Hi, ocean researchers and weather services keep asking us for data from places where a crewed ship costs too much per day. I want a solar-powered uncrewed boat, 2.4 m long, that stays at sea for up to six months with nobody touching it. We'd build about 100 a year. Aim for €12,000 a boat, built and tested, with no more than about €20,000 tied up in tooling for the whole thing.

It carries 30 kg of the customer's instruments. They come on a 400 x 400 mm footprint, up to 130 mm tall, bolted to M6 threads on a 50 mm grid, and they want 24 V at up to 200 W plus Ethernet. It also has to carry our flat broadband antenna (298.5 x 259 x 38.5 mm), a wave sensor, a camera, a white all-round light, AIS and a satellite modem. The boat itself should weigh 80 kg, be no wider than 0.9 m so it fits the van, and draw no more than 1.1 m loaded so we can launch from small harbours. A workboat will tow it out by the bow.

It will get rolled. It must come upright by itself from fully upside down, with or without the payload. Salt water and sun all day, sealed to IP68. Cruise is about 2 knots, and it should hold 3 knots against a tide. When the sun disappears it must keep moving and steering for 100 hours on its 25.2 V battery, at about 20 W with the links and payload switched off. And someone leaning out of a safety boat must be able to stop the propeller without opening anything.

The designer's answer:

**What the sea asks for**

Five cases set the sizes:
- Upside down, the boat must roll back.
- On its side, the keel hangs as a cantilever.
- Buried to the deck, the bottom sees 0.46 m of water: 1,025 x 9.81 x 0.46 = 4.6 kPa.
- A sea that falls half a metre onto the deck strikes panels and antenna with 1,025 x 9.81 x 0.5 = 5 kPa.
- Without sun, 100 h x 20 W = 2 kWh.

**Coming upright under a flat solar deck**

1. *One hull, with cells flat across the deck.* Two panels, 1,050 and 814 mm long and 796 mm wide, hold 48 and 36 cells, rated 290 W together. Four hours' worth of full sun gives 1.16 kWh. A day at 20 W takes 0.48 kWh. A catamaran carries as many cells but floats stably upside down, so it loses.

2. *Ballast on a deep fin.* A flat deck 706 mm wide is also stable inverted, unless the centre of mass lies more than about 370 mm below it (estimate). An 18 kg cast bulb, centred about 0.74 m under the hull, brings it to about 445 mm (estimate). The same ballast on the hull's floor would raise the centre by 18 x 0.74 / 90.7 = 0.15 m, to about 300 mm, and the boat would stay inverted.

3. *Two 22.2 mm stainless spars carry the bulb.* With the boat on its side, 18 x 9.81 x 0.74 = 131 N·m. Two spars of 1,078 mm³ each see 61 MPa at the hull from that, and about 10 MPa more from their own weight and the fin's. The anode's cross hole, lower down, sees about the same. 316 yields at about 205 MPa, so they survive a knockdown. The hole's edge about doubles the stress there, and its fatigue life is still to be worked out.

**A hull for a hundred boats a year**

4. *Formed ASA, not laminate.* A laminate is lighter and stiffer, but every hull needs hours of hand work in a mould. Sheet formed over one plug suits both the price and the tooling limit. ASA stands up to sunlight. The 6.6 mm sheet thins to about 4 mm.

5. *Plywood frames hold that thin skin.* Bulkheads, frames, keel floors and battery chocks leave no length of skin much over 350 mm. Under 4.6 kPa that span sees 0.0046 x 350² / (2 x 4²) = 18 MPa; ASA yields at about 40. Creep remains to be calculated. Stringers space them. Formed hulls vary, so the plywood stops 3 mm short of hull and deck, and adhesive fills the gap. The frames cost weight, which the check shows.

**Keeping the sea out for six months**

6. *Below the waterline, no bolt runs from the sea into the hull.* The spars end in a bonded PVC socket, each behind two O-rings. The thruster bolts to four blind stainless posts.

7. *A magnetic coupling replaces the propeller shaft's seal.* A running seal under water wears, and nobody is there to change it. Magnet rings of 46 mm bore and 36 mm outside diameter pull on each other through a 2 mm acetal cup, which needs only static O-rings. Acetal doesn't conduct, so no eddy currents arise in it. The coupling slips at about 3.7 N·m (estimate), above the motor's 1.5 N·m peak.

**Moving and steering on little power**

8. *A large, slow propeller, driven directly.* It is about 188 mm across its swept tips, with 120 mm pitch. Estimates are 690 rpm and 0.2 N·m at 2 knots, and 1,050 rpm and 0.46 N·m at 3 knots. The motor gives 0.6 N·m continuously. At 11.5 A it gives 11.5 x 0.13 = 1.5 N·m. A gearbox would add losses, oil and wear. Flanged acetal bushes in sea water take thrust both ways.

9. *One rudder, not two thrusters.* A second thruster would need a second motor, coupling and driver. At about 3.9 knots, the top speed by estimate, the 0.030 m² blade makes about ½ x 1,025 x 2.0² x 0.030 x 1.2 = 74 N, and the propeller's wash may double that to 150 N. A fifth of the blade lies ahead of the stock, so the stalled force acts about 29 mm behind it: 4.4 N·m at worst. The servo gives 4 N·m rated and 6 peak, through equal 60 mm levers, so it holds that worst case only for short spells. Friction comes on top: the autopilot must ease the helm at speed, or the servo must grow. It steers 35° each way, and a solid block stops the tiller at 40°. The stock's seals sit above the loaded waterline, so they meet water only in waves or upside down.

**Payload, battery and wiring**

10. *The payload sits over the keel.* A formed bay hangs from the deck and is bedded on the keel's socket. Its 12 mm floor has 47 M6 threads. The keel's bolts lie under the other two places of the 7 x 7 grid, so a threaded steel disc, 5 mm thick, is screwed flush into the floor over each bolt's head. A screw there may reach 7 mm deep: the head lies 10.6 mm down, and the formed depths stray by about 3 mm. The payload's socket sits in the bay's front wall, 131 mm above the floor, because on the floor its plug would block a corner of the 400 x 400 mm. A converter supplies 24 V.

11. *161 cells, 7 in series by 23 in parallel.* 161 x 3.6 V x 3.5 Ah = 2.03 kWh. Each cell's positive end has its own fuse neck. The pack is strapped down on two chocks.

12. *Deck equipment stands in the 276 mm gap between the panels*, where the antenna fits and covers no cells. The AIS whip stands inside the bow and sends through the plastic skin.

13. *A magnetic key on deck stops the drive.* Pulling it opens the drive's relay and its soft start.

14. *Cables keep to the sides.* Solar and payload leads run to starboard, the signal loom to port. Leads from the fore compartment pass the mid bulkhead through glands. Every lead into the electronics box but the battery's ends in a keyed plug. The motor's lead runs unbroken through two sealed penetrators. No cable crosses a moving joint.

15. *Towing loads go past the thin lip.* Two eye bolts screw into a 7.9 mm stainless plate under the bow, whose arms reach aft to the front panel bolts.

**Making the pieces**

- Hull, bay, fin skins, battery case: thermoformed. They need draft, round corners and tolerance for uneven walls.
- Deck, hatch rings, lids, plywood: routed flat. Inside corners take the cutter's radius.
- Pod strut, propeller, rudder blade, antenna cradle, camera housing: sintered nylon. Hollow and curved shapes need no tooling at this volume.
- Motor housing, shafts, coupling, bushes: turned, with related seats cut in one chucking.
- Bulb: sand cast steel, with its top milled flat.
- Panel frames: sawn aluminium tube, welded, then coated.
- Tiller, servo arm, eye plate, payload floor's discs, battery plates, electronics tray: laser-cut.
- Bought: motor, servo, cells, solar laminates, charge controllers, antennas, sensors, seals and fasteners.

**Assembly and service**

1. Bond thruster plate and keel socket into the open hull. Set in the frames, rudder tube and shelf, and fill their beds.
2. Fit hatch rings, bay and midships equipment to the deck. Bond it on, and plug in the fore leads through the port in the bay.
3. Bolt on the pressure-tested thruster from below. Fit rudder, servo and tiller.
4. Mount the electronics, then the battery, through the aft hatch.
5. Bolt on the keel from inside the bay, and screw the threaded discs over its bolts.
6. Close the hatches, fit panels and antenna, insert the key.

To reach the payload, undo four lug nuts and six screws under the deck's edge, lift the fore panel, unplug its slack lead, and take out 24 hatch screws. That is slow, and is the price of covering the deck with cells.

**Check against the brief**

- Length 2.4 m: met, 2,370 mm.
- Width 0.9 m: met, 796 mm.
- Mass 80 kg: missed, about 90.7 kg estimated. Frames and keel are the cause. The bulb can't shrink with so thin a righting lever: can your crews handle 90.7 kg plus the cells added below, or should we price a laminated hull and deck, stiff enough for lighter frames? They would have to save 90.7 - 80 = 10.7 kg and the cells' weight, which is still to be worked out.
- Loaded draught 1.1 m: met by estimate, about 0.98 m; to be confirmed afloat.
- Payload space, 130 mm high: met as drawn. The 400 x 400 mm are clear to 131 mm at the payload's socket, and to 143 mm under the lid's ribs. The formed bay may stray by that 1 mm, so the socket's hole must be measured from the floor.
- Payload threads: M6 on a 50 mm grid, met at all 49 places, 47 in the floor and two in the discs over the keel's bolts.
- Payload of 30 kg: to be tested.
- Payload supply, 24 V 200 W and Ethernet: to be tested. The converter and the bay's socket are rated for it. With the links off, four hours' worth of full sun leaves at most 1.16 - 0.48 = 0.68 kWh a day, or 3.4 h at 200 W: does that suit your customers?
- Antenna and other equipment: met for fit. The low AIS whip reaches only a few miles. Is that enough?
- Self-righting: to be tested. The calculated lever is thin, about 12 mm at 170°. The payload raises the centre of mass to about (90.7 x 445 + 30 x 117) / 120.7 = 363 mm below the deck. That is short of point 2's 370 mm, but that limit is the empty boat's and falls as she floats deeper; the loaded lever needs its own calculation.
- IP68: to be tested for the hull. Missed by the broadband antenna, which is IP67. Can you supply it to IP68, or will you accept IP67 for this one part?
- 2 knots cruising, 3 against a tide: to be tested.
- 100 hours at 20 W: missed in service. A new, full pack gives 2,029 / 20 = 101 h by its nominal capacity, with no reserve for cold or age. A loss of 2% leaves 2,029 x 0.98 / 20 = 99 h. Every seven cells more add 4.4 h and 0.33 kg; a cold discharge test of aged cells must settle how many. With every link on, expect about 34 hours. At 2 knots the shaft alone takes 14.5 W; a power budget must show that the rest fits in 20 W.
- Six months unattended: to be tested. Leak probes report water, but there is no pump. If the boat can't float with one compartment flooded, which nobody has calculated, it needs a pump or more foam.
- Stop from outside: met, by the key on deck, 0.32 m in from the edge.
- Towing: to be tested.
- Price and tooling: not costed; quotes must settle both. The formed hull, printed parts and single thruster serve them.

**To do next**

The model that follows has none of these changes yet. All three points, and the open sums and quotes above, hold up its release.

1. Size the battery and redraw its case and chocks.
2. Settle the mass with you, then work out righting lever and draught again.
3. Get your answer on the antenna.

design.py (build123d, millimetres) builds the pieces and their assembly, and ends with product, the parts list, where each made piece names the folder of its shop programs. Its other words: bodies: what moves as one, the first standing still; joins: how the copies of a body hold; joints: a tree, each at 0 in the pose drawn; loops: pins that close a linkage; cables: drawn only; order: each copy with the way it comes from, and how far; show: about six seconds of the product at work; carries: the load of its use; yearly: how many are made in a year; spec: the ratings, loads, sizes and flows of such a product; drives: what moves each axis; tools: tool points with their payload; balances: it walks, flies, swims or balances. Part 1 of 4:

FILE: design.py
"""Solar-powered uncrewed surface vessel, 2.4 m. The bow points to -y, port is +x, the ballast bulb rests on z = 0."""
import math
from functools import cache

from build123d import *


DECK, DECK_T, SKIN, BOND = 1250, 4, 4, 0.1
HULL_SHEET = 6.6  # SKIN is the mean: the flats keep nearly all of the sheet. The inside lies on the tool and holds 0.5%, and is the datum
SHEER, WATER = DECK - DECK_T, DECK - 320
STEM_R, TRANSOM_R, FLANGE_R, STEM_RAKE, TRANSOM_RAKE = 15, 25, 9, 2.5, 3  # the stem's corners are rounded enough to draw the sheet over
STEM_FILL = 0.15  # the formed skin gathers a little thicker in the stem
# Stations: y, half breadth at the sheer, half breadth at the waterline, depth under the deck
STATIONS = [(36, 37, 19, 380), (185, 112, 48, 412), (350, 183, 83, 437), (540, 239, 122, 453), (760, 282, 165, 461), (1000, 307, 203, 462),
            (1250, 317, 235, 463), (1500, 318, 247, 443), (1750, 314, 244, 425), (2030, 304, 232, 424), (2333, 290, 212, 421)]
BILGE = 140  # the greatest height of the turn of the bilge
KEEL_FLAT, STERN_FLAT, RUN_FROM, RUN_TO = DECK - 460, DECK - 417, 1500, 1745  # flats for the keel and for the stern gear
DECK_EDGE = [(56, 0), (150, 185), (220, 350), (275, 540), (317, 760), (342, 1000), (352, 1250), (353, 1500), (349, 1750), (340, 2030), (326, 2370)]
DECK_CORNER, DECK_ROUND = 25, 2
EYES = [(-36, 19), (36, 19)]
EYE_PLATE, EYE_PLATE_T = [(54, 3, 22), (143, 195, 5), (124.5, 195), (40.5, 28, 15)], 7.94  # the corners of its port half, with their radii
ISOLATOR_X, SHORE_X, TRANSOM_DROP, TRANSOM_THREAD = -56, 56, 96, 24  # the main switch and the charging socket, in the transom
TRANSOM_FLANGE, TRANSOM_GASKET, TRANSOM_GAP, SWITCH_L, SHORE_L = 38, 1.5, 1.2, 42, 26

# Bulkheads, frames, stringers and shelf, of sealed marine plywood
PLY, SHELF_T, CHOCK_T = 6, 9, 18
BED = 3  # of adhesive between the plywood and hull or deck; the formed hull strays by 1.6 a side and by 2.3 in depth
FORE_BULKHEAD, MID_BULKHEAD, AFT_BULKHEAD = 420, 1264, 1975
BOW_FRAME, FORE_FRAME, MID_FRAME, WEB, WEB_R = 194, 690, 1435, 45, 40
STRINGER_W, STRINGER_END = 40, AFT_BULKHEAD + 30
STRINGER_X, STRINGER_Z, STRINGER_TILT = 200, DECK - 335, 25  # a line in its underside, and the slope that stands it square to the skin
SLOT_L, SLOT_R, SLOT_PLAY = 80, 3.2, 0.5  # of the half laps between frames and stringers
LIMBER_R, KEEL_LIMBERS, LOOM_NOTCH, CHOCK_KNEE, SHELF_KNEE = 12, (-38, 38), 30, 200, 205
STUD_HOLE, STUD_L, PLUG_STUD_L, PLUG_NOSE, LEAD_PLUG_L = 12.5, 22, 30, 9, 38  # M12 x 1.5 glands, vents and studs; the longer stud takes a plug behind its nut
STUD_SEAL, GLAND_SEAL, FACE_CORD, FACE_GROOVE = 15, 17, 2, (2.7, 1.5)  # the bores and cord of their O-rings, and the groove's width and depth
BULKHEAD_GLANDS, BULKHEAD_VENT = [(-272, DECK - 70), (-175, DECK - 245), (65, DECK - 245), (140, DECK - 245)], (60, DECK - 30)  # x, z
HAND_HOLE_AT, HAND_HOLE = (-70, DECK - 290), 140  # for a 5 inch inspection port
SHELF, SHELF_FROM, SHELF_TO = DECK - 250, 1865, 2300
BOW_FOAM = dict(length=220, height=200, width=150, taper=12, flare=10)
STERN_FOAM = (240, 200, 95)

# The AIS whip stands in the bow, above the water and ahead of the solar cells, and sends through the plastic skin
WHIP_L, WHIP_REACH, WHIP_FOOT, WHIP_OUTLET, WHIP_BRACKET = 250, 80, DECK - 285, 17, (40, 47, 2)  # the bracket's width, leg and thickness
WHIP_SCREWS, WHIP_LEAD = [(-12, DECK - 320), (12, DECK - 320)], (0, DECK - 345)  # x, z

# Flush hatches under the panels: y of the middle, half length of the opening, screws along each side
FORE_HATCH, AFT_HATCH = (1005, 215, 5), (1920, 330, 8)
HATCH_HALF, HATCH_CORNER, HATCH_LAND, HATCH_PITCH = 215, 30, 25, 75
RING_W, RING_T, LID_T, INSERT_HOLE, SEAL_OUT, SCREWS_OUT = 42, 10, 3, 8, 6.5, 17
GASKET_T, GASKET_GAP, HATCH_GROOVE = 3, 2, 8  # closed-cell foam, squeezed by a third when its lid lies tight
VENT_AT, PAYLOAD_PORT = (100, -60), (-100, -60)
LID_RIB, LID_RIB_T = [(130, -35), (210, -15), (210, 0)], 8  # the corners of its port half
RING_KNEE, KNEE_STEP = HATCH_HALF + 5, HATCH_HALF + RING_W + 7

# Payload bay, 400 x 400 clear, with M6 holes on a 50 grid
DRAFT, TUB_WALL = 3, 3
BAY = dict(half=(206, 206), depth=180, corner=20, floor_r=10, rim_r=10, flange=(245, 245))
BAY_Y, BAY_RIM = FORE_HATCH[0], SHEER - RING_T
BAY_FLOOR = BAY_RIM - BAY["depth"]
GRID, GRID_HOLES, GRID_T, GRID_SIDE = 50, 7, 12, 390
GRID_DISC, DISC_SCREW_X, DISC_SINK = (58, 5), 22.5, 9.6  # the threaded discs over the keel's bolts
PAYLOAD_SOCKET = (-172, -25)  # x, and z from the rim, in the front wall above the instruments
BAY_PORT_AT, BAY_PORT_HOLE = (-100, -89), 114.2  # x, and z from the rim, of a 4 inch inspection port in its front wall
BAY_BED = 6  # of adhesive under its floor, which takes up the scatter of both formed depths
KEEL_TOP = BAY_FLOOR - TUB_WALL - BAY_BED

# Keel
SPAR_D, SPAR_BORE, SPAR_PITCH, SPAR_IN_SOCKET, SPAR_IN_BULB = 22.225, 22.5, 100, 174, 40
SPAR_DRILL, SPAR_REAMED = SPAR_BORE - 0.5, SPAR_IN_SOCKET - 0.6
SPAR_MOUTH, SPAR_SEALS, SPAR_GROOVE_D, SPAR_GROOVE_W = 24, (36, 44), 18.6, 3.15  # for O-rings 18 x 2.5, that far under the spar's head
KEEL_BOLT_L, KEEL_BOLT_HOLE, SLEEVE_D, SLEEVE_HOLE = 100, 11, 15.875, 16
KEEL_WASHER, KEEL_BOLT_ROOM = (25, 10.5, 4), 32  # the washers bear on the socket, and the bay may lie 3.5 off them each way
NIP = 0.2  # a steel sleeve is that much shorter than the socket round it, and takes the rest of its bolt's force
SPARS = [-SPAR_PITCH / 2, SPAR_PITCH / 2]
SOCKET = (40, 150, KEEL_TOP - KEEL_FLAT - SKIN)
KEEL_FLOORS = (BAY_Y - SOCKET[1] / 2 - PLY, BAY_Y + SOCKET[1] / 2)
BULB_D, BULB_FLAT, BULB_NOSE, BULB_SCREW_SEAT, BULB_COUNTERBORE = 102, 96, -165, 34, 15
BULB = [(0, 0), (14, 8), (38, 65), (48, 125), (51, 190), (47, 270), (36, 355), (22, 435), (8, 490), (0, 496)]  # radius, distance from the nose
FIN_ROOT, FIN_TIP = (-155, 325, 44), (-90, 260, 41)  # leading edge, chord, thickness
FIN_SKIN, FIN_SEAM, FIN_SKIRT, RIB_T, RIB_TAIL = 3, 0.15, 8, 12, 115
FIN_TIP_GAP, FIN_ROOT_GAP = 1, 4  # the root stays 1.4 clear of a hull that is as thick as its sheet
FIN_SPAN = KEEL_FLAT - BULB_FLAT
SPAR_FOOT = BULB_FLAT - SPAR_IN_BULB
SPAR_L = KEEL_FLAT + SKIN + SPAR_IN_SOCKET - SPAR_FOOT
ANODE_UP, ANODE_SEAT, ANODE_D, ANODE_HOLE = 346, 21.6, 44, 6.6
RIBS = (20, ANODE_UP - RIB_T / 2, FIN_SPAN - 35)

# Solar panels: y of the forward edge, length, rows of cells
FORE_PANEL, AFT_PANEL = (200, 1050, 8), (1526, 814, 6)
PANEL_W, PANEL_GAP, TUBE, TUBE_WALL, DRAIN_D = 796, 5, 12.7, 1.8, 4
TAPE_W, TAPE_T, BACKING_T, LAMINATE_T, WAFER_T = 12, 2, 1, 1.5, 0.3
BACKING_Z = TUBE + TAPE_T
WAFER, WAFER_PITCH, WAFER_CLIP, WAFERS_ACROSS, WAFER_TAB = 125, 127, 9, 6, (6, 90)
FRAME = DECK + PANEL_GAP
LUG_L, LUG_FOOT, LUG_T, LUG_STUD, LUG_SCREWS, LUG_SCREW_UP = 36, 25.4, 3, 15, 24, 7.5
BOW_LUG, MID_LUG, STERN_LUG = 126, 333, 305
LUGS = [(side * x, y, way) for x, y, way in ((BOW_LUG, FORE_PANEL[0], -1), (MID_LUG, sum(FORE_PANEL[:2]), 1), (MID_LUG, AFT_PANEL[0], -1),
                                             (STERN_LUG, sum(AFT_PANEL[:2]), 1)) for side in (-1, 1)]
STUDS = [(x, y + way * LUG_STUD) for x, y, way in LUGS]
# A bearer lies under each gap between two rows of cells, on a strip of foam
BEARERS = [panel[0] + panel[1] / 2 + (k - panel[2] / 2) * WAFER_PITCH for panel in (FORE_PANEL, AFT_PANEL) for k in range(1, panel[2])]
CUSHION, PAD_R = (420, 12, 6), 3
LID_RIBS = [y for y in BEARERS for hatch in (FORE_HATCH, AFT_HATCH) if abs(y - hatch[0]) < hatch[1]]
TIE_X, RIVET_NUT_D, RIVET_NUT_HEAD = (243, 297, 328), 6, 1
TIE_WASHER = (15, 4.3, 1.5)
TIED = {1: TIE_X[0], 3: TIE_X[1], 5: TIE_X[2], 8: TIE_X[2], 10: TIE_X[2]}  # the bearers that are screwed down through the deck's flange
TIES = [(i * x, BEARERS[k]) for k, x in TIED.items() for i in (-1, 1)]
LUG_HOLE, TIE_HOLE = 8.5, 6.5  # wide, for the welded frame's tolerance and the deck's growth in the sun
PANEL_PLUGS, PANEL_LEAD = [(-140, 660), (-282, 1848)], 282  # that far to starboard of the panels' junction boxes; the fore one is reached through the bay's port

# Midships equipment
ANTENNA, ANTENNA_EDGE, ANTENNA_AT, ANTENNA_TOP = (298.5, 259, 38.5), 16, (174, 1388), 44
CRADLE_WALL, CRADLE_PLAY, CRADLE_LEDGE, CRADLE_LEGS, CRADLE_FOOT = 3, 0.5, 9, (230, 190), 5
KEEPER_W, KEEPER_PITCH, KEEPER_LIP, KEEPER_FOOT, KEEPER_SCREW = 26, 112, (4, 2.5), 16, 21  # the clips that hold the antenna down
CRADLE_FEET = [(ANTENNA_AT[0] + i * CRADLE_LEGS[0] / 2, ANTENNA_AT[1] + j * CRADLE_LEGS[1] / 2) for i in (-1, 1) for j in (-1, 1)]
ANTENNA_SOCKET, ANTENNA_RECESS, ANTENNA_PLUG_L = (-60, 40, -10), (30, 90), 35  # under the antenna
ANTENNA_LEAD, PAD_D = (234, 1506), 32
DOME_AT, DOME_R, DOME_BASE, DOME_RIM, DOME_H, DOME_BOLT_R, DOME_TURN = (-184, 1392), 112, 10, 16, 58, 85, 15
DOME_BOLTS = [(DOME_BOLT_R * math.cos(a), DOME_BOLT_R * math.sin(a)) for a in (math.radians(45 + 90 * k) for k in range(4))]
CAMERA, CAMERA_AT, LENS_UP, LENS_D, BEZEL_D, CAMERA_SCREWS = (56, 44, 78), (-8, 1291), 58, 20, 30, (-19, 19)
LAMP_AT, LAMP_STEM, LAMP_BASE, LAMP_H, LAMP_D = (-44, 1298), 78, 16, 115, 22
GNSS_AT, KEY_AT, SATELLITE_AT = (-28, 1356), (-30, 1412), (-22, 1488)
KEY_POCKET, KEY_SEAT, KEY_PLATE_T = 20.4, 16, 1.5

# Thruster pod, along its own z from the front face of the motor housing
POD_Y, POD_DROP, POD_D, POD_L, POD_PILOT = 1885, 130, 75, 174, 70
POD_Z = STERN_FLAT - POD_DROP
POD = Plane((0, POD_Y, POD_Z), (-1, 0, 0), (0, 1, 0)).location
POD_SCREWS = [(i * 20, j * 20) for i in (-1, 1) for j in (-1, 1)]
POD_GLAND, POD_WALL, STRUT_LEAD, LEAD_BORE, LEAD_HOLE = 21.5, 26, -56, 12, 18
MOTOR_LEAD_D, GLAND_THREAD, GLAND_THREAD_L, GLAND_FLANGE = 9, 16, 10, (25, 4)  # M16 x 1.5
STRUT_FLANGE, STRUT_MIDDLE, STRUT_BOLTS = (112, 172, 12), -22, (88, 100)
STRUT_HOLES = [(i * STRUT_BOLTS[0] / 2, j * STRUT_BOLTS[1] / 2) for i in (-1, 1) for j in (-1, 1)]
STRUT_ROOT, STRUT_TIP, STRUT_WALL, NOSE_L, NOSE_PLATE, STRUT_PLATE_T = (-102, 160, 30), (-66, 125, 26), 4, 90, 11, 10
POST_D, POST_HOLE, POST_FLANGE, POST_THREAD = 12, 12.5, (24, 3), 13
POST_REACH, POST_POCKET = 20, 8  # on any skin from 2.5 to the sheet's thickness the posts enter the strut's flange, and stop short of their pockets' floors
THRUSTER_WASHER, THRUSTER_SPRING = (22, 6.6, 2), (14, 6.4, 1.75)
ANODE_FLAT, ANODE_FLAT_L, POD_ANODE_Z, POD_ANODE_D = 35, 30, 16, 25
STATOR_D, STATOR_AT, STACK, ROTOR_D, ROTOR_L, ROTOR_BORE = 60, 44, 26, 30, 30, 15
BEARING_D, BEARING_W, FRONT_BEARING, REAR_BEARING = 24, 6, 20, 82  # 6901
SKIRT_D, SHIELD_AT, SHIELD_END, CUP_D, CUP_AT, TAIL_AT, TAIL_END = 59, 80, 90, 64, 146, 162, 230
MAGNET_AT, MAGNET_L, OUTER_MAGNET, INNER_MAGNET, HUB_FLOOR = 118, 26, (50, 46), (36, 28), 105
KEY_AT_Z, KEY_L, KEY_W = 97, 10, 4  # DIN 6885 A
O_RINGS, MOUTH_D, TAIL_SCREW_Z = (150.5, 156.5), 65.5, 168  # the wide mouth lets the O-rings pass the screw holes
CUP_FLOOR, CAN_END, SHAFT_FRONT = 113, 150, 129  # the can stands further from the cup's floor than the thrust bush can wear
CAN_SEAL, CAN_GROOVE_D, CAN_GROOVE_W = 147, 33.6, 2  # for an O-ring 33.5 x 1.5
VENT_THREAD, VENT_RECESS = 4, (6.6, 0.75)  # the can's air vent, with a recess for an O-ring 4 x 1 under its screw's head
HUB_PIN_Z, DRIVE_PIN_Z, DRIVE_PIN_L = 155, 238.5, 20
SHAFT_D, SEAT_D, RUNNING = 12, 10, 0.08
BUSH_D, BUSH_L, BUSH_FLANGE, BUSH_FLANGE_T, BUSH_PRESS = 16, 18, 26, 3, 0.09
BUSH_PLAY, COLLAR_T = 0.1, 3  # a bush's bore closes by as much as the bush is pressed
PROP_SHOULDER = TAIL_END + BUSH_FLANGE_T + 0.3
PROP_AT, PROP_HUB_L, PROP_HUB_D, PROP_PITCH = PROP_SHOULDER + COLLAR_T, 36, 38, 120
BLADE = [(12, 26, 8, 0), (28, 31, 6.5, 0), (43, 36, 5, 2), (58, 36, 4, 6), (72, 29, 3, 11), (83, 19, 2.4, 18), (90, 7, 2, 24)]  # radius, chord, thickness, sweep
FLOOD_HOLES, FLOOD_D = [(0, 15.5), (0, -15.5)], 4

# Steering, along z from the foot of the rudder tube
RUDDER_Y, SERVO_Y, TILLER, TILLER_TAIL, ARM_T, LINK_T = 2230, 2130, 60, 46, 7.94, 5
RUDDER_ANGLE, STOP_ANGLE, STOP_D, STOP_T, TAIL_W = 35, 40, 132, 30, 16
RUDDER_ROOT, RUDDER_TIP, RUDDER_SPAN, RUDDER_GAP, RUDDER_WALL, RUDDER_DRAIN = (-32, 160, 26), (-25, 125, 22), 210, 3, 2.5, 45  # a fifth of it lies ahead of the stock
RUDDER_TUBE_D, RUDDER_SPIGOT, RUDDER_TUBE_L, SEAL_D, SEAL_W = 35, 24.7, 190, 24, 5
SPIGOT_L = 7  # longer than the hull's sheet is thick, so the blade clears any skin
RUDDER_Z = STERN_FLAT + SKIN - SPIGOT_L
SEAL_SEAT = RUDDER_TUBE_L - 13
STOCK_D, RUDDER_BUSH_D, RUDDER_BUSH_FLANGE, RUDDER_PIN_L = 15, 19, (23.5, 2), 22
STOCK_FOOT, STOCK_SHOULDER, STOCK_FLATS, STOCK_PINS = -125, RUDDER_TUBE_L + 2.6, 11, (-75, -110)
ARM_Z = RUDDER_Z + STOCK_SHOULDER
SERVO, SERVO_OFFSET, SERVO_TOP, SERVO_EARS, HORN_SCREW_R = (66, 30, 56), -18, 16, (88, 18), 8
SERVO_HOLES = [(SERVO_OFFSET + i * SERVO_EARS[0] / 2, j * SERVO_EARS[1] / 2) for i in (-1, 1) for j in (-1, 1)]
STOP_SCREWS = [(-19, -44), (-19, 44)]

# Battery: 7 groups in series of 23 cells in parallel, 25.2 V, 2 kWh
CASE = dict(half=(126, 137), depth=74, corner=15, floor_r=8, rim_r=8, flange=(154, 165))
BATTERY_Y, BATTERY_Z, CASE_LID_T = 1662, DECK - 385, 6
CASE_FLOOR = BATTERY_Z + TUB_WALL
CASE_RIM = CASE_FLOOR + CASE["depth"]
CASE_TOP = CASE_RIM + CASE_LID_T
CASE_SEAL, CASE_GROOVE, LID_TONGUES = (281, 303, 29), 5, (340, 80)
CASE_SCREWS = [(i * 148, y) for i in (-1, 1) for y in (-150, -85, 0, 85, 150)] + [(x, j * 159) for j in (-1, 1) for x in (-50, 50)]
GROUPS, CELLS_ACROSS, CELL_PITCH, ROW_PITCH, FIRST_ROW, CELL_L, CELL_HOLE = 7, 12, 20, 17.5, -122, 65, 18.7
CELLS = [((k - (CELLS_ACROSS - 1 - row % 2) / 2) * CELL_PITCH, FIRST_ROW + row * ROW_PITCH, row // 2)
         for row in range(2 * GROUPS) for k in range(CELLS_ACROSS - row % 2)]
HOLDER, BUS_T, BUS_W, BED_T, COVER_T, PRESSER = (248, 270, 10), 0.3, 228, 3, 0.5, (60, 230, 7)
POST_L, LIP_D, LIP_T, LEAD_IN = CELL_L - 2 * HOLDER[2], 14, 1.2, 0.4
FUSE_WINDOW, FUSE_PAD, FUSE_NECK, FUSE_ARC = 13, 7, 0.5, 110  # the neck runs that many degrees round its pad, and is 12 long
POSTS = [(i * 118, FIRST_ROW + row * ROW_PITCH) for i in (-1, 1) for row in (1, 11)]
CELL_Z = CASE_FLOOR + BED_T + BUS_T
BMS, BMS_Y, BATTERY_PLUG, BATTERY_VENT = (120, 11, CELL_L + BUS_T), 124, -114, 25
LID_THREAD, CONNECTOR_POLES, CONNECTOR_REACH, CONNECTOR_ROOM = 20, (-4.5, 4.5), 21, (32, 14)
SENSE_HOLES = [(115, FIRST_ROW + row * ROW_PITCH) for row in (3, 7, 9)]  # for the leads from the lower series plates
SENSE_TABS = [(110, FIRST_ROW + (2 * plate + 1.5) * ROW_PITCH) for plate in (1, 3, 5)]  # where those of the upper plates start
CHOCKS, CHOCK_INSERT, STRAP_SCREW, STRAP_T, STRAP_W = (1612, 1712), (8, 16), 172, 3.04, 22
STRAP_Z = CASE_TOP + GASKET_GAP

# Electronics
BOX, BOX_WALL, BOX_LID, BOX_Y, MOUNT_H = (340, 200, 85), 3, 15, 1974, 15
BOX_Z = SHELF + MOUNT_H
MOUNTS = [(i * 185, j * 70) for i in (-1, 1) for j in (-1, 1)]
BOX_POSTS = [(i * 161, j * 91) for i in (-1, 1) for j in (-1, 1)]
ENTRY_UP, SOCKET_IN, PLUG_OUT, PLUG_LEG = 60, 10, 24, {12: (12, 28), 20: (17, 36)}  # by thread: the diameter and length of an angled plug's leg
BOX_ENTRIES = {"payload": (-142, -1, 12), "battery": (BATTERY_PLUG, -1, 16), "motor": (-14, -1, 20), "deck": (20, -1, 12), "wave sensor": (44, -1, 12), "Iridium": (68, -1, 12),
               "GNSS": (92, -1, 12), "AIS": (116, -1, 12), "broadband": (140, -1, 12), "fore solar": (-141, 1, 12), "aft solar": (-114, 1, 12), "shore": (-88, 1, 12),
               "isolator": (ISOLATOR_X, 1, 20), "servo": (-6, 1, 12)}  # x, front or back wall, thread
TRAY, TRAY_T, TRAY_UP, STANDOFF, BOARD_T = (326, 186), 3.04, 9, 8, 1.6
TRAY_Z = BOX_Z + TRAY_UP
TRAY_SCREWS = [(i * 110, j * 86) for i in (-1, 1) for j in (-1, 1)]
BOARD_Z, BOARD_EDGE = TRAY_Z + STANDOFF, 4.5
POWER_BOARD, DRIVER_BOARD, AUTOPILOT_BOARD = (-95, -12, 120, 134), (12, -43, 84, 84), (12, 45, 84, 76)  # x, y, width, length
CONVERTER, COMPUTER = (-75, 73, 62, 28, 16), (108, 38, 84, 66, 24)
MODEM, RECEIVER, TRANSPONDER = (76, -48, 30, 50, 16), (108, -48, 26, 40, 12), (140, -48, 30, 56, 20)
UNITS = [CONVERTER, COMPUTER, MODEM, RECEIVER, TRANSPONDER]
TRACKER, TRACKERS, TRACKER_EARS = (65, 100, 31), [(-150, 2172), (150, 2172)], 116
TRACKER_HOLES = [(x, y + j * TRACKER_EARS / 2) for x, y in TRACKERS for j in (-1, 1)]
TEE_NUTS = [*[(x, BOX_Y + y) for x, y in MOUNTS], *TRACKER_HOLES, *[(x, SERVO_Y + y) for x, y in SERVO_HOLES], *[(x, RUDDER_Y + y) for x, y in STOP_SCREWS]]
JUNCTION_BOX, COMPASS_AT = (20, DECK - 110), (200, DECK - 170)
PROBES = (1238, 1282)  # at the lowest point on each side of the mid bulkhead
TERMINALS = {"battery": (-114, -60), "isolator": (-114, -46), "drive": (-67, -62), "control": (-45, -20),
             "fore solar": (-141, 43), "aft solar": (-125, 43), "shore": (-109, 43), "payload": (-85, 43), "broadband": (-68, 43), "radio": (-51, 43),
             "driver supply": (-21, -43), "motor": (14, -76), "motor sensors": (46, -29), "driver signal": (24, -8),
             "autopilot supply": (-23, 45), "servo": (-6, 76), "deck": (2, 14), "drive signal": (32, 14),
             "modem": (47, 28), "computer": (47, 45), "GNSS": (47, 63)}  # where the plugs stand in the box
CLIP_X, CLIPS, LOOM_CLIPS, LOOM_D = 274, (1415, 1570, 1750), (1650, 1750), 20  # solar lead to starboard, signal loom to port

# Threads and fasteners
PITCH = {3: 0.5, 4: 0.7, 5: 0.8, 6: 1, 8: 1.25, 10: 1.5}
TAP_DRILL = {3: 2.5, 4: 3.3, 5: 4.2, 6: 5, 8: 6.8, 10: 8.5}
UP, DOWN = (Align.CENTER, Align.CENTER, Align.MIN), (Align.CENTER, Align.CENTER, Align.MAX)
ABOVE, BELOW, AHEAD, ASTERN, PORT, STARBOARD = (0, 0, 1), (0, 0, -1), (0, -1, 0), (0, 1, 0), (1, 0, 0), (-1, 0, 0)


def at(x, y, z, way=(0, 0, 1)):
    return Plane((x, y, z), z_dir=way).location


def athwart(y):
    """A plate that stands across the hull with its aft face at y; its own y is the height."""
    return Plane((0, y, 0), (1, 0, 0), AHEAD).location


def bore(d, depth):
    Cylinder(d / 2, depth, align=DOWN, mode=Mode.SUBTRACT)


def drill_depth(d, thread):
    return thread + 3 * PITCH[d]


def tapped(d, depth):
    bore(d, depth)
    bore(TAP_DRILL[d], drill_depth(d, depth))


def half_section(corners):
    """The half section of a turned piece from its corners: diameter, z, and a chamfer or, if negative, a radius."""
    with BuildSketch() as half:
        Polygon(*[(c[0] / 2, c[1]) for c in corners], align=None)
        for d, z, edge in (c for c in corners if len(c) == 3):
            corner = half.vertices().sort_by_distance((d / 2, z, 0))[0]
            chamfer(corner, edge) if edge > 0 else fillet(corner, -edge)
    return half.sketch


def spin(corners):
    revolve(Plane.XZ * half_section(corners), Axis.Z)


def turned(corners):
    with BuildPart() as piece:
        spin(corners)
    return piece.part


def both_sides(corners):
    """A symmetric outline from the corners of its +x half: x, y, and a radius if it has one."""
    with BuildSketch() as outline:
        Polygon(*[c[:2] for c in corners], *[(-c[0], c[1]) for c in corners[::-1]], align=None)
        for x, y, radius in (c for c in corners if len(c) == 3):
            fillet([outline.vertices().sort_by_distance((i * x, y, 0))[0] for i in (-1, 1)], radius)
    return outline.sketch


def o_ring(inner, cord):
    with BuildPart() as seal:
        Torus((inner + cord) / 2, cord / 2)
    return seal.part


def face_groove(seal):
    """The corners of an O-ring's groove in the underside of a flange, going outward."""
    width, depth = FACE_GROOVE
    return [(seal, 0), (seal, depth), (seal + 2 * width, depth), (seal + 2 * width, 0)]


def stud(length=STUD_L):
    """The corners of an M12 x 1.5 stud and of the O-ring's groove round its root."""
    return [(0, -length), (12, -length, 0.5), (12, 0), *face_groove(STUD_SEAL)]


def foil(edge, chord, thick, tail=2):
    """A symmetric NACA section with a blunt tail; the chord runs along y from its leading edge."""
    def half(u):
        return 5 * thick * (0.2969 * u ** 0.5 - 0.126 * u - 0.3516 * u ** 2 + 0.2843 * u ** 3 - 0.1036 * u ** 4) + u * tail / 2
    side = [(half(u), edge + u * chord) for u in (0.008, 0.03, 0.08, 0.17, 0.3, 0.5, 0.75, 1)]
    with BuildSketch() as shape:
        with BuildLine():
            Spline(*[(-x, y) for x, y in side[::-1]], (0, edge), *side)
            Line(side[-1], (-side[-1][0], side[-1][1]))
        make_face()
    return shape.sketch


def foil_room(sections, wall, low, high):
    """The hollow of a printed foil between two heights."""
    with BuildPart() as room:
        for z, (edge, chord, thick) in sections:
            with BuildSketch(Plane.XY.offset(z)):
                add(foil(edge + 1.5 * wall, chord * (1 - 1.1 * wall / thick) - 1.5 * wall, thick - 2 * wall - 0.5))
        loft(ruled=True)
        with Locations((0, 0, low)):
            Box(100, 500, high - low, align=UP, mode=Mode.INTERSECT)
    return room.part


# Hull

@cache
def hull_form(inset, top):
    """The hull as a solid, that far inside its outer skin and up to that height."""
    last = len(STATIONS) - 1
    with BuildPart() as form:
        for k, (y, sheer, water, depth) in enumerate(STATIONS):
            before, after = STATIONS[max(k - 1, 0)], STATIONS[min(k + 1, last)]
            run = [(v - u) / (after[0] - before[0]) for u, v in zip(before, after)]
            flare = (sheer - water) / (SHEER - WATER)
            shift, rake = {0: (inset, STEM_RAKE), last: (-inset, -TRANSOM_RAKE)}.get(k, (0, 0))
            bilge = DECK - depth + min(0.9 * water, BILGE) + inset * flare
            keel = DECK - depth - run[3] * shift + inset * math.hypot(1, run[3])
            sheer, water = (w + r * shift - inset * math.sqrt(1 + flare ** 2 + r ** 2) for w, r in ((sheer, run[1]), (water, run[2])))

            def side(z, share=1):
                return share * (water + (sheer - water) * (z - WATER) / (SHEER - WATER)), z - SHEER

            turn = [side(bilge), side(bilge + 0.55 * (keel - bilge)), side(keel, 0.55), side(keel, 0)]
            with BuildSketch(Plane((0, y + shift, SHEER), (1, 0, 0), Vector(AHEAD).rotate(Axis.X, rake))):
                with BuildLine():
                    Bezier(*turn)
                    Bezier(*[(-x, z) for x, z in turn])
                    Polyline(side(bilge), side(top), side(top, -1), side(bilge, -1))
                make_face()
        loft()
        for end, radius in ((0, STEM_R + STEM_FILL * inset), (-1, TRANSOM_R)):
            face = form.faces().filter_by(GeomType.PLANE).sort_by(Axis.Y)[end]
            fillet([e for e in face.edges() if e.center().Z < top - 5], radius - inset)
        with BuildSketch(Plane.YZ):
            Polygon((0, 0), (2400, 0), (2400, STERN_FLAT + inset), (RUN_TO, STERN_FLAT + inset), (RUN_FROM, KEEL_FLAT + inset), (0, KEEL_FLAT + inset), align=None)
        extrude(amount=400, both=True, mode=Mode.SUBTRACT)
    return form.part


@cache
def hull_plug(inset):
    """The hull's form under a slab at the level of its flange, with the root of the flange rounded."""
    level = SHEER - SKIN + inset
    with BuildPart() as plug:
        add(hull_form(inset, SHEER + 8))
        with Locations((0, DECK_EDGE[-1][1] / 2, level)):
            Box(900, 2560, 30, align=UP)
        fillet(plug.faces().filter_by(Plane.XY).group_by(Axis.Z)[-2][0].inner_wires()[0].edges(), FLANGE_R + inset)
    return plug.part


@cache
def deck_outline():
    with BuildSketch() as outline:
        with BuildLine():
            Spline(*DECK_EDGE)
            Spline(*[(-x, y) for x, y in DECK_EDGE])
            for x, y in (DECK_EDGE[0], DECK_EDGE[-1]):
                Line((-x, y), (x, y))
        make_face()
        fillet(outline.vertices(), DECK_CORNER)
    return outline.sketch


THRUSTER_POSTS = [(x, POD_Y + STRUT_MIDDLE + y) for x, y in STRUT_HOLES]
HULL_HOLES = [(SPAR_MOUTH, KEEL_FLAT, [(0, BAY_Y + y) for y in SPARS]), (POST_HOLE, STERN_FLAT, THRUSTER_POSTS),
              (LEAD_HOLE, STERN_FLAT, [(0, POD_Y + STRUT_LEAD)]), (RUDDER_SPIGOT + 0.3, STERN_FLAT, [(0, RUDDER_Y)]),
              (6.6, SHEER - SKIN, STUDS), (9, SHEER - SKIN, EYES), (TIE_HOLE, SHEER - SKIN, TIES)]  # diameter, z of the underside, places
TRANSOM_WAY, TRANSOM_HOLE = Vector(ASTERN).rotate(Axis.X, -TRANSOM_RAKE), TRANSOM_THREAD + 0.5
ISOLATOR, SHORE = (at(x, STATIONS[-1][0] - TRANSOM_DROP * math.tan(math.radians(TRANSOM_RAKE)), SHEER - TRANSOM_DROP, TRANSOM_WAY) for x in (ISOLATOR_X, SHORE_X))


def make_hull():
    with BuildPart() as hull:
        add(hull_plug(0))
        add(hull_plug(SKIN), mode=Mode.SUBTRACT)
        extrude(deck_outline(), SHEER + 2, dir=(0, 0, 1), mode=Mode.INTERSECT)
        for d, z, places in HULL_HOLES:
            with Locations(*[(x, y, z + SKIN + 1) for x, y in places]):
                bore(d, SKIN + 2)
        with Locations(ISOLATOR, SHORE), Locations((0, 0, 1)):
            bore(TRANSOM_HOLE, SKIN + 2)
    return hull.part


def hatch_outline(hatch, out):
    """A line round a hatch, that far outside its clear opening."""
    with BuildSketch() as outline:
        RectangleRounded(2 * (HATCH_HALF + out), 2 * (hatch[1] + out), HATCH_CORNER + out)
    return outline.sketch


def hatch_screws(hatch):
    _, half, count = hatch
    corner = (HATCH_CORNER + SCREWS_OUT) / math.sqrt(2) - HATCH_CORNER
    return ([(i * (HATCH_HALF + SCREWS_OUT), (k - (count - 1) / 2) * HATCH_PITCH) for i in (-1, 1) for k in range(count)]
            + [(k * HATCH_PITCH, j * (half + SCREWS_OUT)) for j in (-1, 1) for k in range(-2, 3)]
            + [(i * (HATCH_HALF + corner), j * (half + corner)) for i in (-1, 1) for j in (-1, 1)])


DECK_HOLES = {4.5: [(CAMERA_AT[0] + x, CAMERA_AT[1]) for x in CAMERA_SCREWS], TIE_HOLE: TIES,
              5.5: [*CRADLE_FEET, *[(DOME_AT[0] + x, DOME_AT[1] + y) for x, y in DOME_BOLTS]], 6.6: STUDS, 9: [*EYES, LAMP_AT],
              STUD_HOLE: [*PANEL_PLUGS, GNSS_AT, KEY_AT, SATELLITE_AT, CAMERA_AT, DOME_AT, ANTENNA_LEAD]}


def make_deck():
    """Pins through the holes that it shares with the hull's flange locate it while the bond cures."""
    with BuildPart() as deck:
        extrude(deck_outline(), DECK_T, dir=(0, 0, 1))
        fillet(deck.edges().group_by(Axis.Z)[-1], DECK_ROUND)
        with BuildSketch():
            for hatch in (FORE_HATCH, AFT_HATCH):
                with Locations((0, hatch[0])):
                    add(hatch_outline(hatch, HATCH_LAND + 1))
            for d, places in DECK_HOLES.items():
                with Locations(*places):
                    Circle(d / 2)
        extrude(amount=DECK_T, mode=Mode.SUBTRACT)
    return deck.part


# The plywood is cut short of hull and deck, and stands on spacers while thickened methacrylate adhesive fills the gap and is drawn into a fillet on both faces.
# The spacers and fillets are left out

def hull_room(plane, gap=BED):
    """The room inside the hull on a plane, less a gap all round."""
    return plane.to_local_coords((hull_plug(SKIN + gap) & Face.make_rect(5000, 5000, plane)).face())


def hull_section(y, thick=PLY, gap=BED):
    """What fits into the hull from y aft, up to the deck and out over the root of the flange, with a gap all round."""
    with BuildSketch() as room:
        Rectangle(800, 2 * (SHEER - gap))
        for face in (y, y + thick):
            add(hull_room(Plane(athwart(face)), gap), mode=Mode.INTERSECT)
    return room.sketch


def to_skin(start, way):
    return round(max((point - start).dot(Vector(way)) for point, _ in hull_form(SKIN + BED, SHEER + 8).find_intersection_points(Axis(start, way))))


def half_breadth(y, z):
    return to_skin(Vector(0, y, z), PORT)


STRINGER = Plane(Pos(STRINGER_X, 0, STRINGER_Z) * Rot(0, STRINGER_TILT, 0))
STRINGERS = [STRINGER.location, Pos(-STRINGER_X, 0, STRINGER_Z) * Rot(0, -STRINGER_TILT, 0) * Pos(0, 0, PLY) * Rot(0, 180, 0)]


def half_lap(y):
    """Where the slots of a frame and a stringer meet, along the stringer's own x."""
    return to_skin(STRINGER.from_local_coords((0, y, PLY / 2)), STRINGER.x_dir) - STRINGER_W / 2


def frame_section(y, thick=PLY, limbers=(0,), slotted=True):
    """A section with limber holes, through which the bilge drains to its probe, and with slots for the stringers."""
    section = hull_section(y, thick)
    with BuildSketch() as frame:
        add(section)
        with Locations(*[(x, section.bounding_box().min.Y) for x in limbers]):
            Circle(LIMBER_R, mode=Mode.SUBTRACT)
        if slotted:
            out = half_lap(y) - SLOT_R + SLOT_L / 2
            with Locations(*[Pos(i * STRINGER_X, STRINGER_Z) * Rot(0, 0, -i * STRINGER_TILT) * Pos(i * out, PLY / 2) for i in (-1, 1)]):
                RectangleRounded(SLOT_L, PLY + SLOT_PLAY, SLOT_R, mode=Mode.SUBTRACT)
    return frame.sketch


def knee(x, under):
    """The corners of a knee's head, which reaches in to x under a hatch's ring and is bonded to the deck outside it."""
    return [(x, SHEER - under - BED), (KNEE_STEP, SHEER - under - BED, 6), (KNEE_STEP, SHEER + 5)]


def over_aft_bulkhead():
    return both_sides([(SHELF_KNEE, SHELF - SHELF_T, 3.5), *knee(RING_KNEE, RING_T)])


def over_keel_floor():
    return both_sides([(BAY["half"][0] + TUB_WALL + BED, KEEL_TOP, 12), *knee(HATCH_HALF + 12, RING_T + TUB_WALL)])


def over_chock(knees):
    low, high = CASE["half"][0] + TUB_WALL + 0.5, CASE["half"][0] + TUB_WALL + 5
    wide, step = CASE["flange"][0] + 2, CASE_RIM - 16
    above = [(CHOCK_KNEE, STRAP_Z, 7), *knee(RING_KNEE, RING_T)] if knees else [(400, STRAP_Z), (400, SHEER + 5)]
    return both_sides([(low, BATTERY_Z, 7), (high, step, 7), (wide, step, 7), (wide, STRAP_Z), *above])


def loom_notches():
    with Locations((0, SHEER)), GridLocations(2 * CLIP_X, 0, 2, 1):
        RectangleRounded(LOOM_NOTCH, 2 * LOOM_NOTCH, 10, mode=Mode.SUBTRACT)


def make_fore_bulkhead():
    with BuildPart() as bulkhead:
        with BuildSketch():
            add(hull_section(FORE_BULKHEAD))
            with Locations(BULKHEAD_VENT, WHIP_LEAD):
                Circle(STUD_HOLE / 2, mode=Mode.SUBTRACT)
        extrude(amount=PLY, dir=(0, 0, 1))
    return bulkhead.part


def make_mid_bulkhead():
    with BuildPart() as bulkhead:
        with BuildSketch():
            add(hull_section(MID_BULKHEAD))
            with Locations(*BULKHEAD_GLANDS, BULKHEAD_VENT):
                Circle(STUD_HOLE / 2, mode=Mode.SUBTRACT)
            with Locations(HAND_HOLE_AT):
                Circle(HAND_HOLE / 2, mode=Mode.SUBTRACT)
        extrude(amount=PLY, dir=(0, 0, 1))
    return bulkhead.part


def make_aft_bulkhead():
    """Carries the shelf; its knees rise through the shelf's slots."""
    with BuildPart() as bulkhead:
        with BuildSketch():
            add(frame_section(AFT_BULKHEAD))
            add(over_aft_bulkhead(), mode=Mode.SUBTRACT)
        extrude(amount=PLY, dir=(0, 0, 1))
    return bulkhead.part


def make_bow_frame():
    with BuildPart() as frame:
        with BuildSketch():
            add(frame_section(BOW_FRAME, slotted=False))
            for depth, d in ((90, 110), (205, 60)):
                with Locations((0, SHEER - depth)):
                    Circle(d / 2, mode=Mode.SUBTRACT)
            for places, d in ((WHIP_SCREWS, 4.5), ([WHIP_LEAD], 8)):
                with Locations(*places):
                    Circle(d / 2, mode=Mode.SUBTRACT)
        extrude(amount=PLY, dir=(0, 0, 1))
    return frame.part


def ring_frame(y, notched=False):
    """Floor, side frames and deck beam in one."""
    section = frame_section(y)
    heights = round(section.bounding_box().min.Y) + LIMBER_R + WEB, SHEER - BED - WEB
    with BuildPart() as frame:
        with BuildSketch():
            add(section)
            add(both_sides([(half_breadth(y, z) - WEB, z, WEB_R) for z in heights]), mode=Mode.SUBTRACT)
            if notched:
                loom_notches()
        extrude(amount=PLY, dir=(0, 0, 1))
    return frame.part


def make_fore_frame():
    return ring_frame(FORE_FRAME)


def make_mid_frame():
    return ring_frame(MID_FRAME, notched=True)


def keel_floor(y, hole_x, hole_d):
    """A floor with two lightening holes, through which the leads run. Its knees rise beside the payload bay."""
    with BuildPart() as frame:
        with BuildSketch():
            add(frame_section(y, limbers=KEEL_LIMBERS))
            add(over_keel_floor(), mode=Mode.SUBTRACT)
            with Locations((0, KEEL_TOP - 30 - hole_d / 2)), GridLocations(2 * hole_x, 0, 2, 1):
                Circle(hole_d / 2, mode=Mode.SUBTRACT)
        extrude(amount=PLY, dir=(0, 0, 1))
    return frame.part


def make_fore_keel_floor():
    return keel_floor(KEEL_FLOORS[0], 115, 90)


def make_aft_keel_floor():
    return keel_floor(KEEL_FLOORS[1], 125, 100)


def stringer_room(start, end, gap=BED):
    """What fits into the hull in the port stringer's place, from start to end."""
    with BuildSketch() as room:
        with Locations((0, start)):
            Rectangle(2 * STRINGER_X, end - start, align=(Align.CENTER, Align.MIN))
        for face in (0, PLY):
            add(hull_room(STRINGER.offset(face), gap), mode=Mode.INTERSECT)
    return room.sketch


def stringer(start, end, frames):
    """Runs along the turn of the bilge. Its slots space the frames (y, thickness), and the bulkheads stop against its ends."""
    inboard = Pos(-STRINGER_W, 0) * hull_room(STRINGER)
    with BuildPart() as strip:
        with BuildSketch() as outline:
            add(stringer_room(start, end))
            add(inboard, mode=Mode.SUBTRACT)
            for y, thick in frames:
                with Locations((half_lap(y) + SLOT_R - SLOT_L / 2, y + thick / 2)):
                    RectangleRounded(SLOT_L, thick + SLOT_PLAY, SLOT_R, mode=Mode.SUBTRACT)
        extrude(outline.sketch, PLY, dir=(0, 0, 1))
    return strip.part


FORE_RUN, AFT_RUN = (FORE_BULKHEAD + PLY, MID_BULKHEAD), (MID_BULKHEAD + PLY, STRINGER_END)


@cache
def make_fore_stringer():
    return stringer(*FORE_RUN, [(y, PLY) for y in (FORE_FRAME, *KEEL_FLOORS)])


@cache
def make_aft_stringer():
    return stringer(*AFT_RUN, [(MID_FRAME, PLY), *[(y - CHOCK_T / 2, CHOCK_T) for y in CHOCKS], (AFT_BULKHEAD, PLY)])


def shelf_room(gap=BED):
    with BuildSketch() as room:
        add(hull_room(Plane.XY.offset(SHELF - SHELF_T), gap))
        with Locations((0, (SHELF_FROM + SHELF_TO) / 2)):
            Rectangle(800, SHELF_TO - SHELF_FROM, mode=Mode.INTERSECT)
    return room.sketch


def make_stern_shelf():
    with BuildPart() as shelf:
        with BuildSketch() as outline:
            add(shelf_room())
            with Locations((0, SHELF_FROM)):
                RectangleRounded(280, 190, 30, mode=Mode.SUBTRACT)  # the way to the hull's gland and the bilge
            with Locations((0, AFT_BULKHEAD + PLY / 2)), GridLocations(2 * (SHELF_KNEE - 2 * SLOT_R) + SLOT_L, 0, 2, 1):
                RectangleRounded(SLOT_L, PLY + SLOT_PLAY, SLOT_R, mode=Mode.SUBTRACT)
            with Locations((SERVO_OFFSET, SERVO_Y)):
                RectangleRounded(SERVO[0] + 1, SERVO[1] + 1, 4, mode=Mode.SUBTRACT)
            with Locations((0, RUDDER_Y)):
                Circle(RUDDER_TUBE_D / 2 + 0.15, mode=Mode.SUBTRACT)
            with Locations(*TEE_NUTS):
                Circle(6.5 / 2, mode=Mode.SUBTRACT)
        extrude(outline.sketch, SHELF_T, dir=(0, 0, 1))
    return shelf.part


def chock(y, knees):
    """A cradle for the battery, with a threaded insert in each horn."""
    with BuildPart() as cradle:
        with BuildSketch():
            add(frame_section(y - CHOCK_T / 2, CHOCK_T))
            add(over_chock(knees), mode=Mode.SUBTRACT)
            if knees:
                loom_notches()
        extrude(amount=CHOCK_T, dir=(0, 0, 1))
        with Locations(*[at(i * STRAP_SCREW, STRAP_Z, CHOCK_T / 2, ASTERN) for i in (-1, 1)]):
            bore(*CHOCK_INSERT)
    return cradle.part


def make_fore_battery_chock():
    return chock(CHOCKS[0], knees=False)


def make_aft_battery_chock():
    return chock(CHOCKS[1], knees=True)


def frame_slab(y, thick=PLY, over=None, under_ring=False):
    """A frame's plane and thickness, the zone in which its bed lies, and the plywood's room. over: what is open above it; under_ring: its knees carry the aft hatch's ring."""
    with BuildSketch() as wood:
        add(hull_section(y, thick, BED - BOND))
        if over:
            add(over, mode=Mode.SUBTRACT)
    with BuildSketch() as zone:
        Rectangle(900, 2 * SHEER)
        if over:
            add(over, mode=Mode.SUBTRACT)
        if under_ring:
            with Locations((0, SHEER)):
                with GridLocations(RING_KNEE + KNEE_STEP, 0, 2, 1):
                    Rectangle(KNEE_STEP - RING_KNEE, RING_T + BED, align=(Align.CENTER, Align.MAX))
                Rectangle(2 * (HATCH_HALF + RING_W), 2 * RING_T, mode=Mode.SUBTRACT)
    return Plane(athwart(y + thick)), thick, zone.sketch, wood.sketch


def bedding(*slabs):
    """The adhesive between the hull and the plywood of those slabs."""
    with BuildPart() as bed:
        for plane, thick, zone, _ in slabs:
            extrude(plane * zone, thick, dir=plane.z_dir)
        add(hull_plug(SKIN + BOND), mode=Mode.INTERSECT)
        for plane, thick, _, wood in slabs:
            extrude(plane * wood, thick, dir=plane.z_dir, mode=Mode.SUBTRACT)
    return bed.part


def make_bow_frame_bedding():
    return bedding(frame_slab(BOW_FRAME))


def make_frame_bedding():
    frames = [*[frame_slab(y) for y in (FORE_BULKHEAD, FORE_FRAME, MID_BULKHEAD, MID_FRAME)], *[frame_slab(y, over=over_keel_floor()) for y in KEEL_FLOORS],
              *[frame_slab(y - CHOCK_T / 2, CHOCK_T, over_chock(knees), knees) for y, knees in zip(CHOCKS, (False, True))],
              frame_slab(AFT_BULKHEAD, PLY, over_aft_bulkhead(), True)]
    stringers = [(Plane(place), PLY, Pos(0, (start + end) / 2) * Rectangle(2 * STRINGER_X, end - start), stringer_room(start, end, BED - BOND))
                 for start, end in (FORE_RUN, AFT_RUN) for place in STRINGERS]
    under = Plane.XY.offset(SHELF - SHELF_T)
    shelf = (under, SHELF_T, Pos(0, (SHELF_FROM + SHELF_TO) / 2) * Rectangle(900, SHELF_TO - SHELF_FROM), shelf_room(BED - BOND))
    return bedding(*frames, *stringers, shelf)


def make_bow_buoyancy_foam():
    length, height, width, taper, flare = BOW_FOAM.values()
    with BuildPart() as block:
        Box(3 * width, length, height)
        for i in (-1, 1):
            outward = (i, -math.tan(math.radians(taper)), -math.tan(math.radians(flare)))
            split(bisect_by=Plane((i * width / 2, 0, 0), z_dir=outward), keep=Keep.BOTTOM)
    return block.part


def make_stern_buoyancy_foam():
    with BuildPart() as block:
        Box(*STERN_FOAM)
    return block.part


BACKING_PAD = [(0, -RING_T), (PAD_D, -RING_T), (PAD_D, 0), (6, 0), (6, -INSERT_HOLE), (0, -INSERT_HOLE)]


@cache
def make_backing_pad():
    return turned(BACKING_PAD)


def make_eye_plate():
    """Bonded under the lip round the stem. The eyes screw into it, and its arms carry their pull aft to the bolts of the bow lugs."""
    with BuildPart() as plate:
        with BuildSketch():
            add(both_sides(EYE_PLATE))
            with Locations(*EYES):
                Circle(8 / 2, mode=Mode.SUBTRACT)
            with Locations(*STUDS[:2]):
                Circle(6.6 / 2, mode=Mode.SUBTRACT)
        extrude(amount=EYE_PLATE_T)
    return plate.part


def make_ais_antenna():
    """A helical whip on its angle bracket, whose leg lies on the bow frame."""
    width, leg, thick = WHIP_BRACKET
    with BuildPart() as antenna:
        with Locations((0, -WHIP_REACH)):
            add(turned([(0, -WHIP_OUTLET), (12, -WHIP_OUTLET, 1), (12, 0), (20, 0), (20, 30, 2), (14, 30), (12, WHIP_L, -5), (0, WHIP_L)]))
        for length, height in ((WHIP_REACH + 15, thick), (thick, leg)):
            Box(width, length, height, align=(Align.CENTER, Align.MAX, Align.MAX))
        with Locations(*[at(x, 0, z - WHIP_FOOT, ASTERN) for x, z in WHIP_SCREWS]):
            bore(4.5, thick)
    return antenna.part


def transom_body(length):
    """Goes in from outside, and its flange squeezes a flat gasket."""
    return [(0, -length), (TRANSOM_THREAD, -length, 0.5), (TRANSOM_THREAD, TRANSOM_GAP), (TRANSOM_FLANGE, TRANSOM_GAP)]


def make_main_switch():
    """With its key in it."""
    with BuildPart() as switch:
        spin([*transom_body(SWITCH_L), (TRANSOM_FLANGE, 16, -3), (0, 16)])
        with Locations((0, 0, 16)):
            Box(20, 6, 18, align=UP)
    return switch.part


def make_shore_socket():
    """With its cap screwed on."""
    return turned([*transom_body(SHORE_L), (TRANSOM_FLANGE, 5), (30, 5), (30, 20, -2), (0, 20)])


# Hatches and payload bay

def band(line, width):
    """A strip along the rim of a sketch."""
    with BuildSketch() as strip:
        offset(line, width / 2)
        offset(line, -width / 2, mode=Mode.SUBTRACT)
    return strip.sketch


def gasket(line, groove):
    with BuildPart() as seal:
        extrude(band(line, groove - 0.5), GASKET_T)
    return seal.part

def hatch_ring(hatch):
    """The seal's groove lies inboard of the screws, whose holes are blind."""
    with BuildPart() as ring:
        extrude(hatch_outline(hatch, RING_W), -RING_T)
        extrude(hatch_outline(hatch, 0), -RING_T, mode=Mode.SUBTRACT)
        extrude(band(hatch_outline(hatch, SEAL_OUT), HATCH_GROOVE), -GASKET_GAP, mode=Mode.SUBTRACT)
        with Locations(*hatch_screws(hatch)):
            bore(6, INSERT_HOLE)
    return ring.part


def hatch_lid(hatch, *fittings):
    with BuildPart() as lid:
        with BuildSketch():
            add(hatch_outline(hatch, HATCH_LAND))
            with Locations(*hatch_screws(hatch)):
                Circle(3, mode=Mode.SUBTRACT)
            with Locations(*fittings):
                Circle(STUD_HOLE / 2, mode=Mode.SUBTRACT)
        extrude(amount=LID_T)
    return lid.part


def make_fore_hatch_ring():
    return hatch_ring(FORE_HATCH)


def make_aft_hatch_ring():
    return hatch_ring(AFT_HATCH)


def make_fore_hatch_gasket():
    return gasket(hatch_outline(FORE_HATCH, SEAL_OUT), HATCH_GROOVE)


def make_aft_hatch_gasket():
    return gasket(hatch_outline(AFT_HATCH, SEAL_OUT), HATCH_GROOVE)


def make_fore_hatch_lid():
    return hatch_lid(FORE_HATCH, VENT_AT, PAYLOAD_PORT)


def make_aft_hatch_lid():
    return hatch_lid(AFT_HATCH, VENT_AT)


@cache
def make_lid_rib():
    """Bonded on edge under a lid, where a bearer of the panel lies on it."""
    with BuildPart() as rib:
        extrude(both_sides(LID_RIB), LID_RIB_T)
    return rib.part


def tub_plug(tub, out):
    """The room in a formed tub, grown by out, under a slab at its rim."""
    with BuildPart() as plug:
        for z in (-tub["depth"] - out, 5):
            wider = out + (z + tub["depth"]) * math.tan(math.radians(DRAFT))
            with BuildSketch(Plane.XY.offset(z)):
                RectangleRounded(*[2 * (half + wider) for half in tub["half"]], tub["corner"] + wider)
        loft(ruled=True)
        fillet(plug.edges().group_by(Axis.Z)[0], tub["floor_r"] + out)
        with Locations((0, 0, -out)):
            Box(*[2 * half + 80 for half in tub["flange"]], 20, align=UP)
        fillet(plug.faces().filter_by(Plane.XY).group_by(Axis.Z)[1][0].inner_wires()[0].edges(), tub["rim_r"] - out)
    return plug.part


def formed_tub(tub):
    with BuildPart() as shell:
        add(tub_plug(tub, TUB_WALL))
        add(tub_plug(tub, 0), mode=Mode.SUBTRACT)
        Box(*[2 * half for half in tub["flange"]], 3 * tub["depth"], mode=Mode.INTERSECT)
    return shell.part


BAY_PORT_WAY = Vector(ASTERN).rotate(Axis.X, DRAFT)
BAY_PORT, BAY_SOCKET = (at(x, -BAY["half"][1] - (BAY["depth"] + z) * math.tan(math.radians(DRAFT)), z, BAY_PORT_WAY) for x, z in (BAY_PORT_AT, PAYLOAD_SOCKET))


def make_payload_bay():
    """The port in its front wall lets a hand into the fore compartment. The keel's bolts do not touch it."""
    with BuildPart() as bay:
        add(formed_tub(BAY))
        with Locations((0, 0, 1 - BAY["depth"])):
            with Locations(*[(0, y) for y in SPARS]):
                bore(KEEL_BOLT_ROOM, TUB_WALL + 2)
        with Locations(BAY_SOCKET * Pos(0, 0, 1)):
            bore(STUD_HOLE, TUB_WALL + 2)
        with Locations(BAY_PORT * Pos(0, 0, 1)):
            bore(BAY_PORT_HOLE, TUB_WALL + 2)
    return bay.part


def make_bay_bedding():
    """Laid on the keel socket and the keel floors, round two waxed plugs, just before the deck brings the bay down."""
    with BuildPart() as bed:
        with BuildSketch():
            Rectangle(*SOCKET[:2])
            with GridLocations(0, SOCKET[1] + PLY, 1, 2):
                Rectangle(GRID_SIDE, PLY)
            with Locations(*[(0, y) for y in SPARS]):
                Circle(KEEL_WASHER[0] / 2 + 1, mode=Mode.SUBTRACT)
        extrude(amount=BAY_BED)
    return bed.part


GRID_PLACES = [p for p in ((i * GRID, j * GRID) for i in range(-(GRID_HOLES // 2), GRID_HOLES // 2 + 1) for j in range(-(GRID_HOLES // 2), GRID_HOLES // 2 + 1))
               if p not in [(0, y) for y in SPARS]]
DISC_SCREWS = [(i * DISC_SCREW_X, y) for y in SPARS for i in (-1, 1)]


def make_payload_floor():
    """The heads of the keel's bolts lie in two wide holes, under the threaded discs."""
    with BuildPart() as plate:
        with BuildSketch():
            RectangleRounded(GRID_SIDE, GRID_SIDE, 10)
            with Locations(*GRID_PLACES):
                Circle(3, mode=Mode.SUBTRACT)
            with Locations(*[(0, y) for y in SPARS]):
                Circle(KEEL_BOLT_ROOM / 2, mode=Mode.SUBTRACT)
        extrude(amount=GRID_T)
        with Locations(*[(0, y, GRID_T) for y in SPARS]):
            bore(GRID_DISC[0] + 0.4, GRID_DISC[1])
        with Locations(*[(x, y, GRID_T) for x, y in DISC_SCREWS]):
            bore(5, GRID_T)
    return plate.part


@cache
def make_grid_disc():
    """Lies flush in the payload floor over a keel bolt's head, and carries the grid's M6 thread there."""
    with BuildPart() as disc:
        Cylinder(GRID_DISC[0] / 2, GRID_DISC[1], align=DOWN)
        bore(6, GRID_DISC[1])
        with Locations((-DISC_SCREW_X, 0, 0), (DISC_SCREW_X, 0, 0)):
            CounterSinkHole(4.5 / 2, DISC_SINK / 2, GRID_DISC[1], 90)
    return disc.part


# Keel

def make_keel_socket():
    """Bonded over the hull's holes on two stepped pins. The sea ends in its reamed bores, at the spars' O-rings. It alone lies in the bolts' grip."""
    with BuildPart() as socket:
        Box(*SOCKET, align=UP)
        with Locations(*[at(0, y, 0, BELOW) for y in SPARS]):
            CounterSinkHole(SPAR_BORE / 2, SPAR_MOUTH / 2, SPAR_REAMED, 90)
            bore(SPAR_DRILL, SPAR_IN_SOCKET)
            bore(SLEEVE_HOLE, SOCKET[2])
    return socket.part


SLEEVE_L = SOCKET[2] - SPAR_IN_SOCKET - NIP
KEEL_SLEEVE = [(KEEL_BOLT_HOLE, 0), (SLEEVE_D, 0, 0.5), (SLEEVE_D, SLEEVE_L, 0.5), (KEEL_BOLT_HOLE, SLEEVE_L)]


@cache
def make_keel_sleeve():
    """Stands on a spar's head, so that the keel's bolt is tightened steel on steel."""
    return turned(KEEL_SLEEVE)


def grooves(outer, inner, width, middles):
    """The corners of the O-ring grooves in a half section, with z rising."""
    return [(d, z + side * width / 2) for z in middles for d, side in ((outer, -1), (inner, -1), (inner, 1), (outer, 1))]


SPAR_THREAD, SPAR_GROOVES = 26, sorted(SPAR_L - down for down in SPAR_SEALS)
KEEL_SPAR = [(0, 0), (SPAR_D, 0, 1), *grooves(SPAR_D, SPAR_GROOVE_D, SPAR_GROOVE_W, SPAR_GROOVES), (SPAR_D, SPAR_L, 1), (0, SPAR_L)]
ANODE_Z = SPAR_IN_BULB + ANODE_UP


@cache
def make_keel_spar():
    with BuildPart() as spar:
        spin(KEEL_SPAR)
        with Locations((0, 0, SPAR_L)):
            tapped(10, SPAR_THREAD)
        with Locations(at(0, 0, 0, BELOW)):
            tapped(8, SPAR_THREAD)
        with Locations(at(SPAR_D, 0, ANODE_Z, (1, 0, 0))):
            bore(6, 2 * SPAR_D)
    return spar.part


@cache
def fin_form(inset, heights=(0, FIN_SPAN)):
    """The port half of the fin, that far under its skin and carried on past the middle plane."""
    with BuildPart() as form:
        for z in heights:
            outline = foil(*[tip + (root - tip) * z / FIN_SPAN for tip, root in zip(FIN_TIP, FIN_ROOT)]).edges().sort_by(SortBy.LENGTH)[-1]
            points = [outline @ u + (outline % u).rotate(Axis.Z, 90) * inset for u in (0.5 + 0.5 * (k / 16) ** 2 for k in range(17))]
            with BuildSketch(Plane.XY.offset(z)):
                with BuildLine():
                    Spline(*points)
                    Polyline(points[-1], (-FIN_SKIRT, points[-1].Y + 1), (-FIN_SKIRT, points[0].Y - 1), points[0])
                make_face()
        loft(ruled=True)
    return form.part
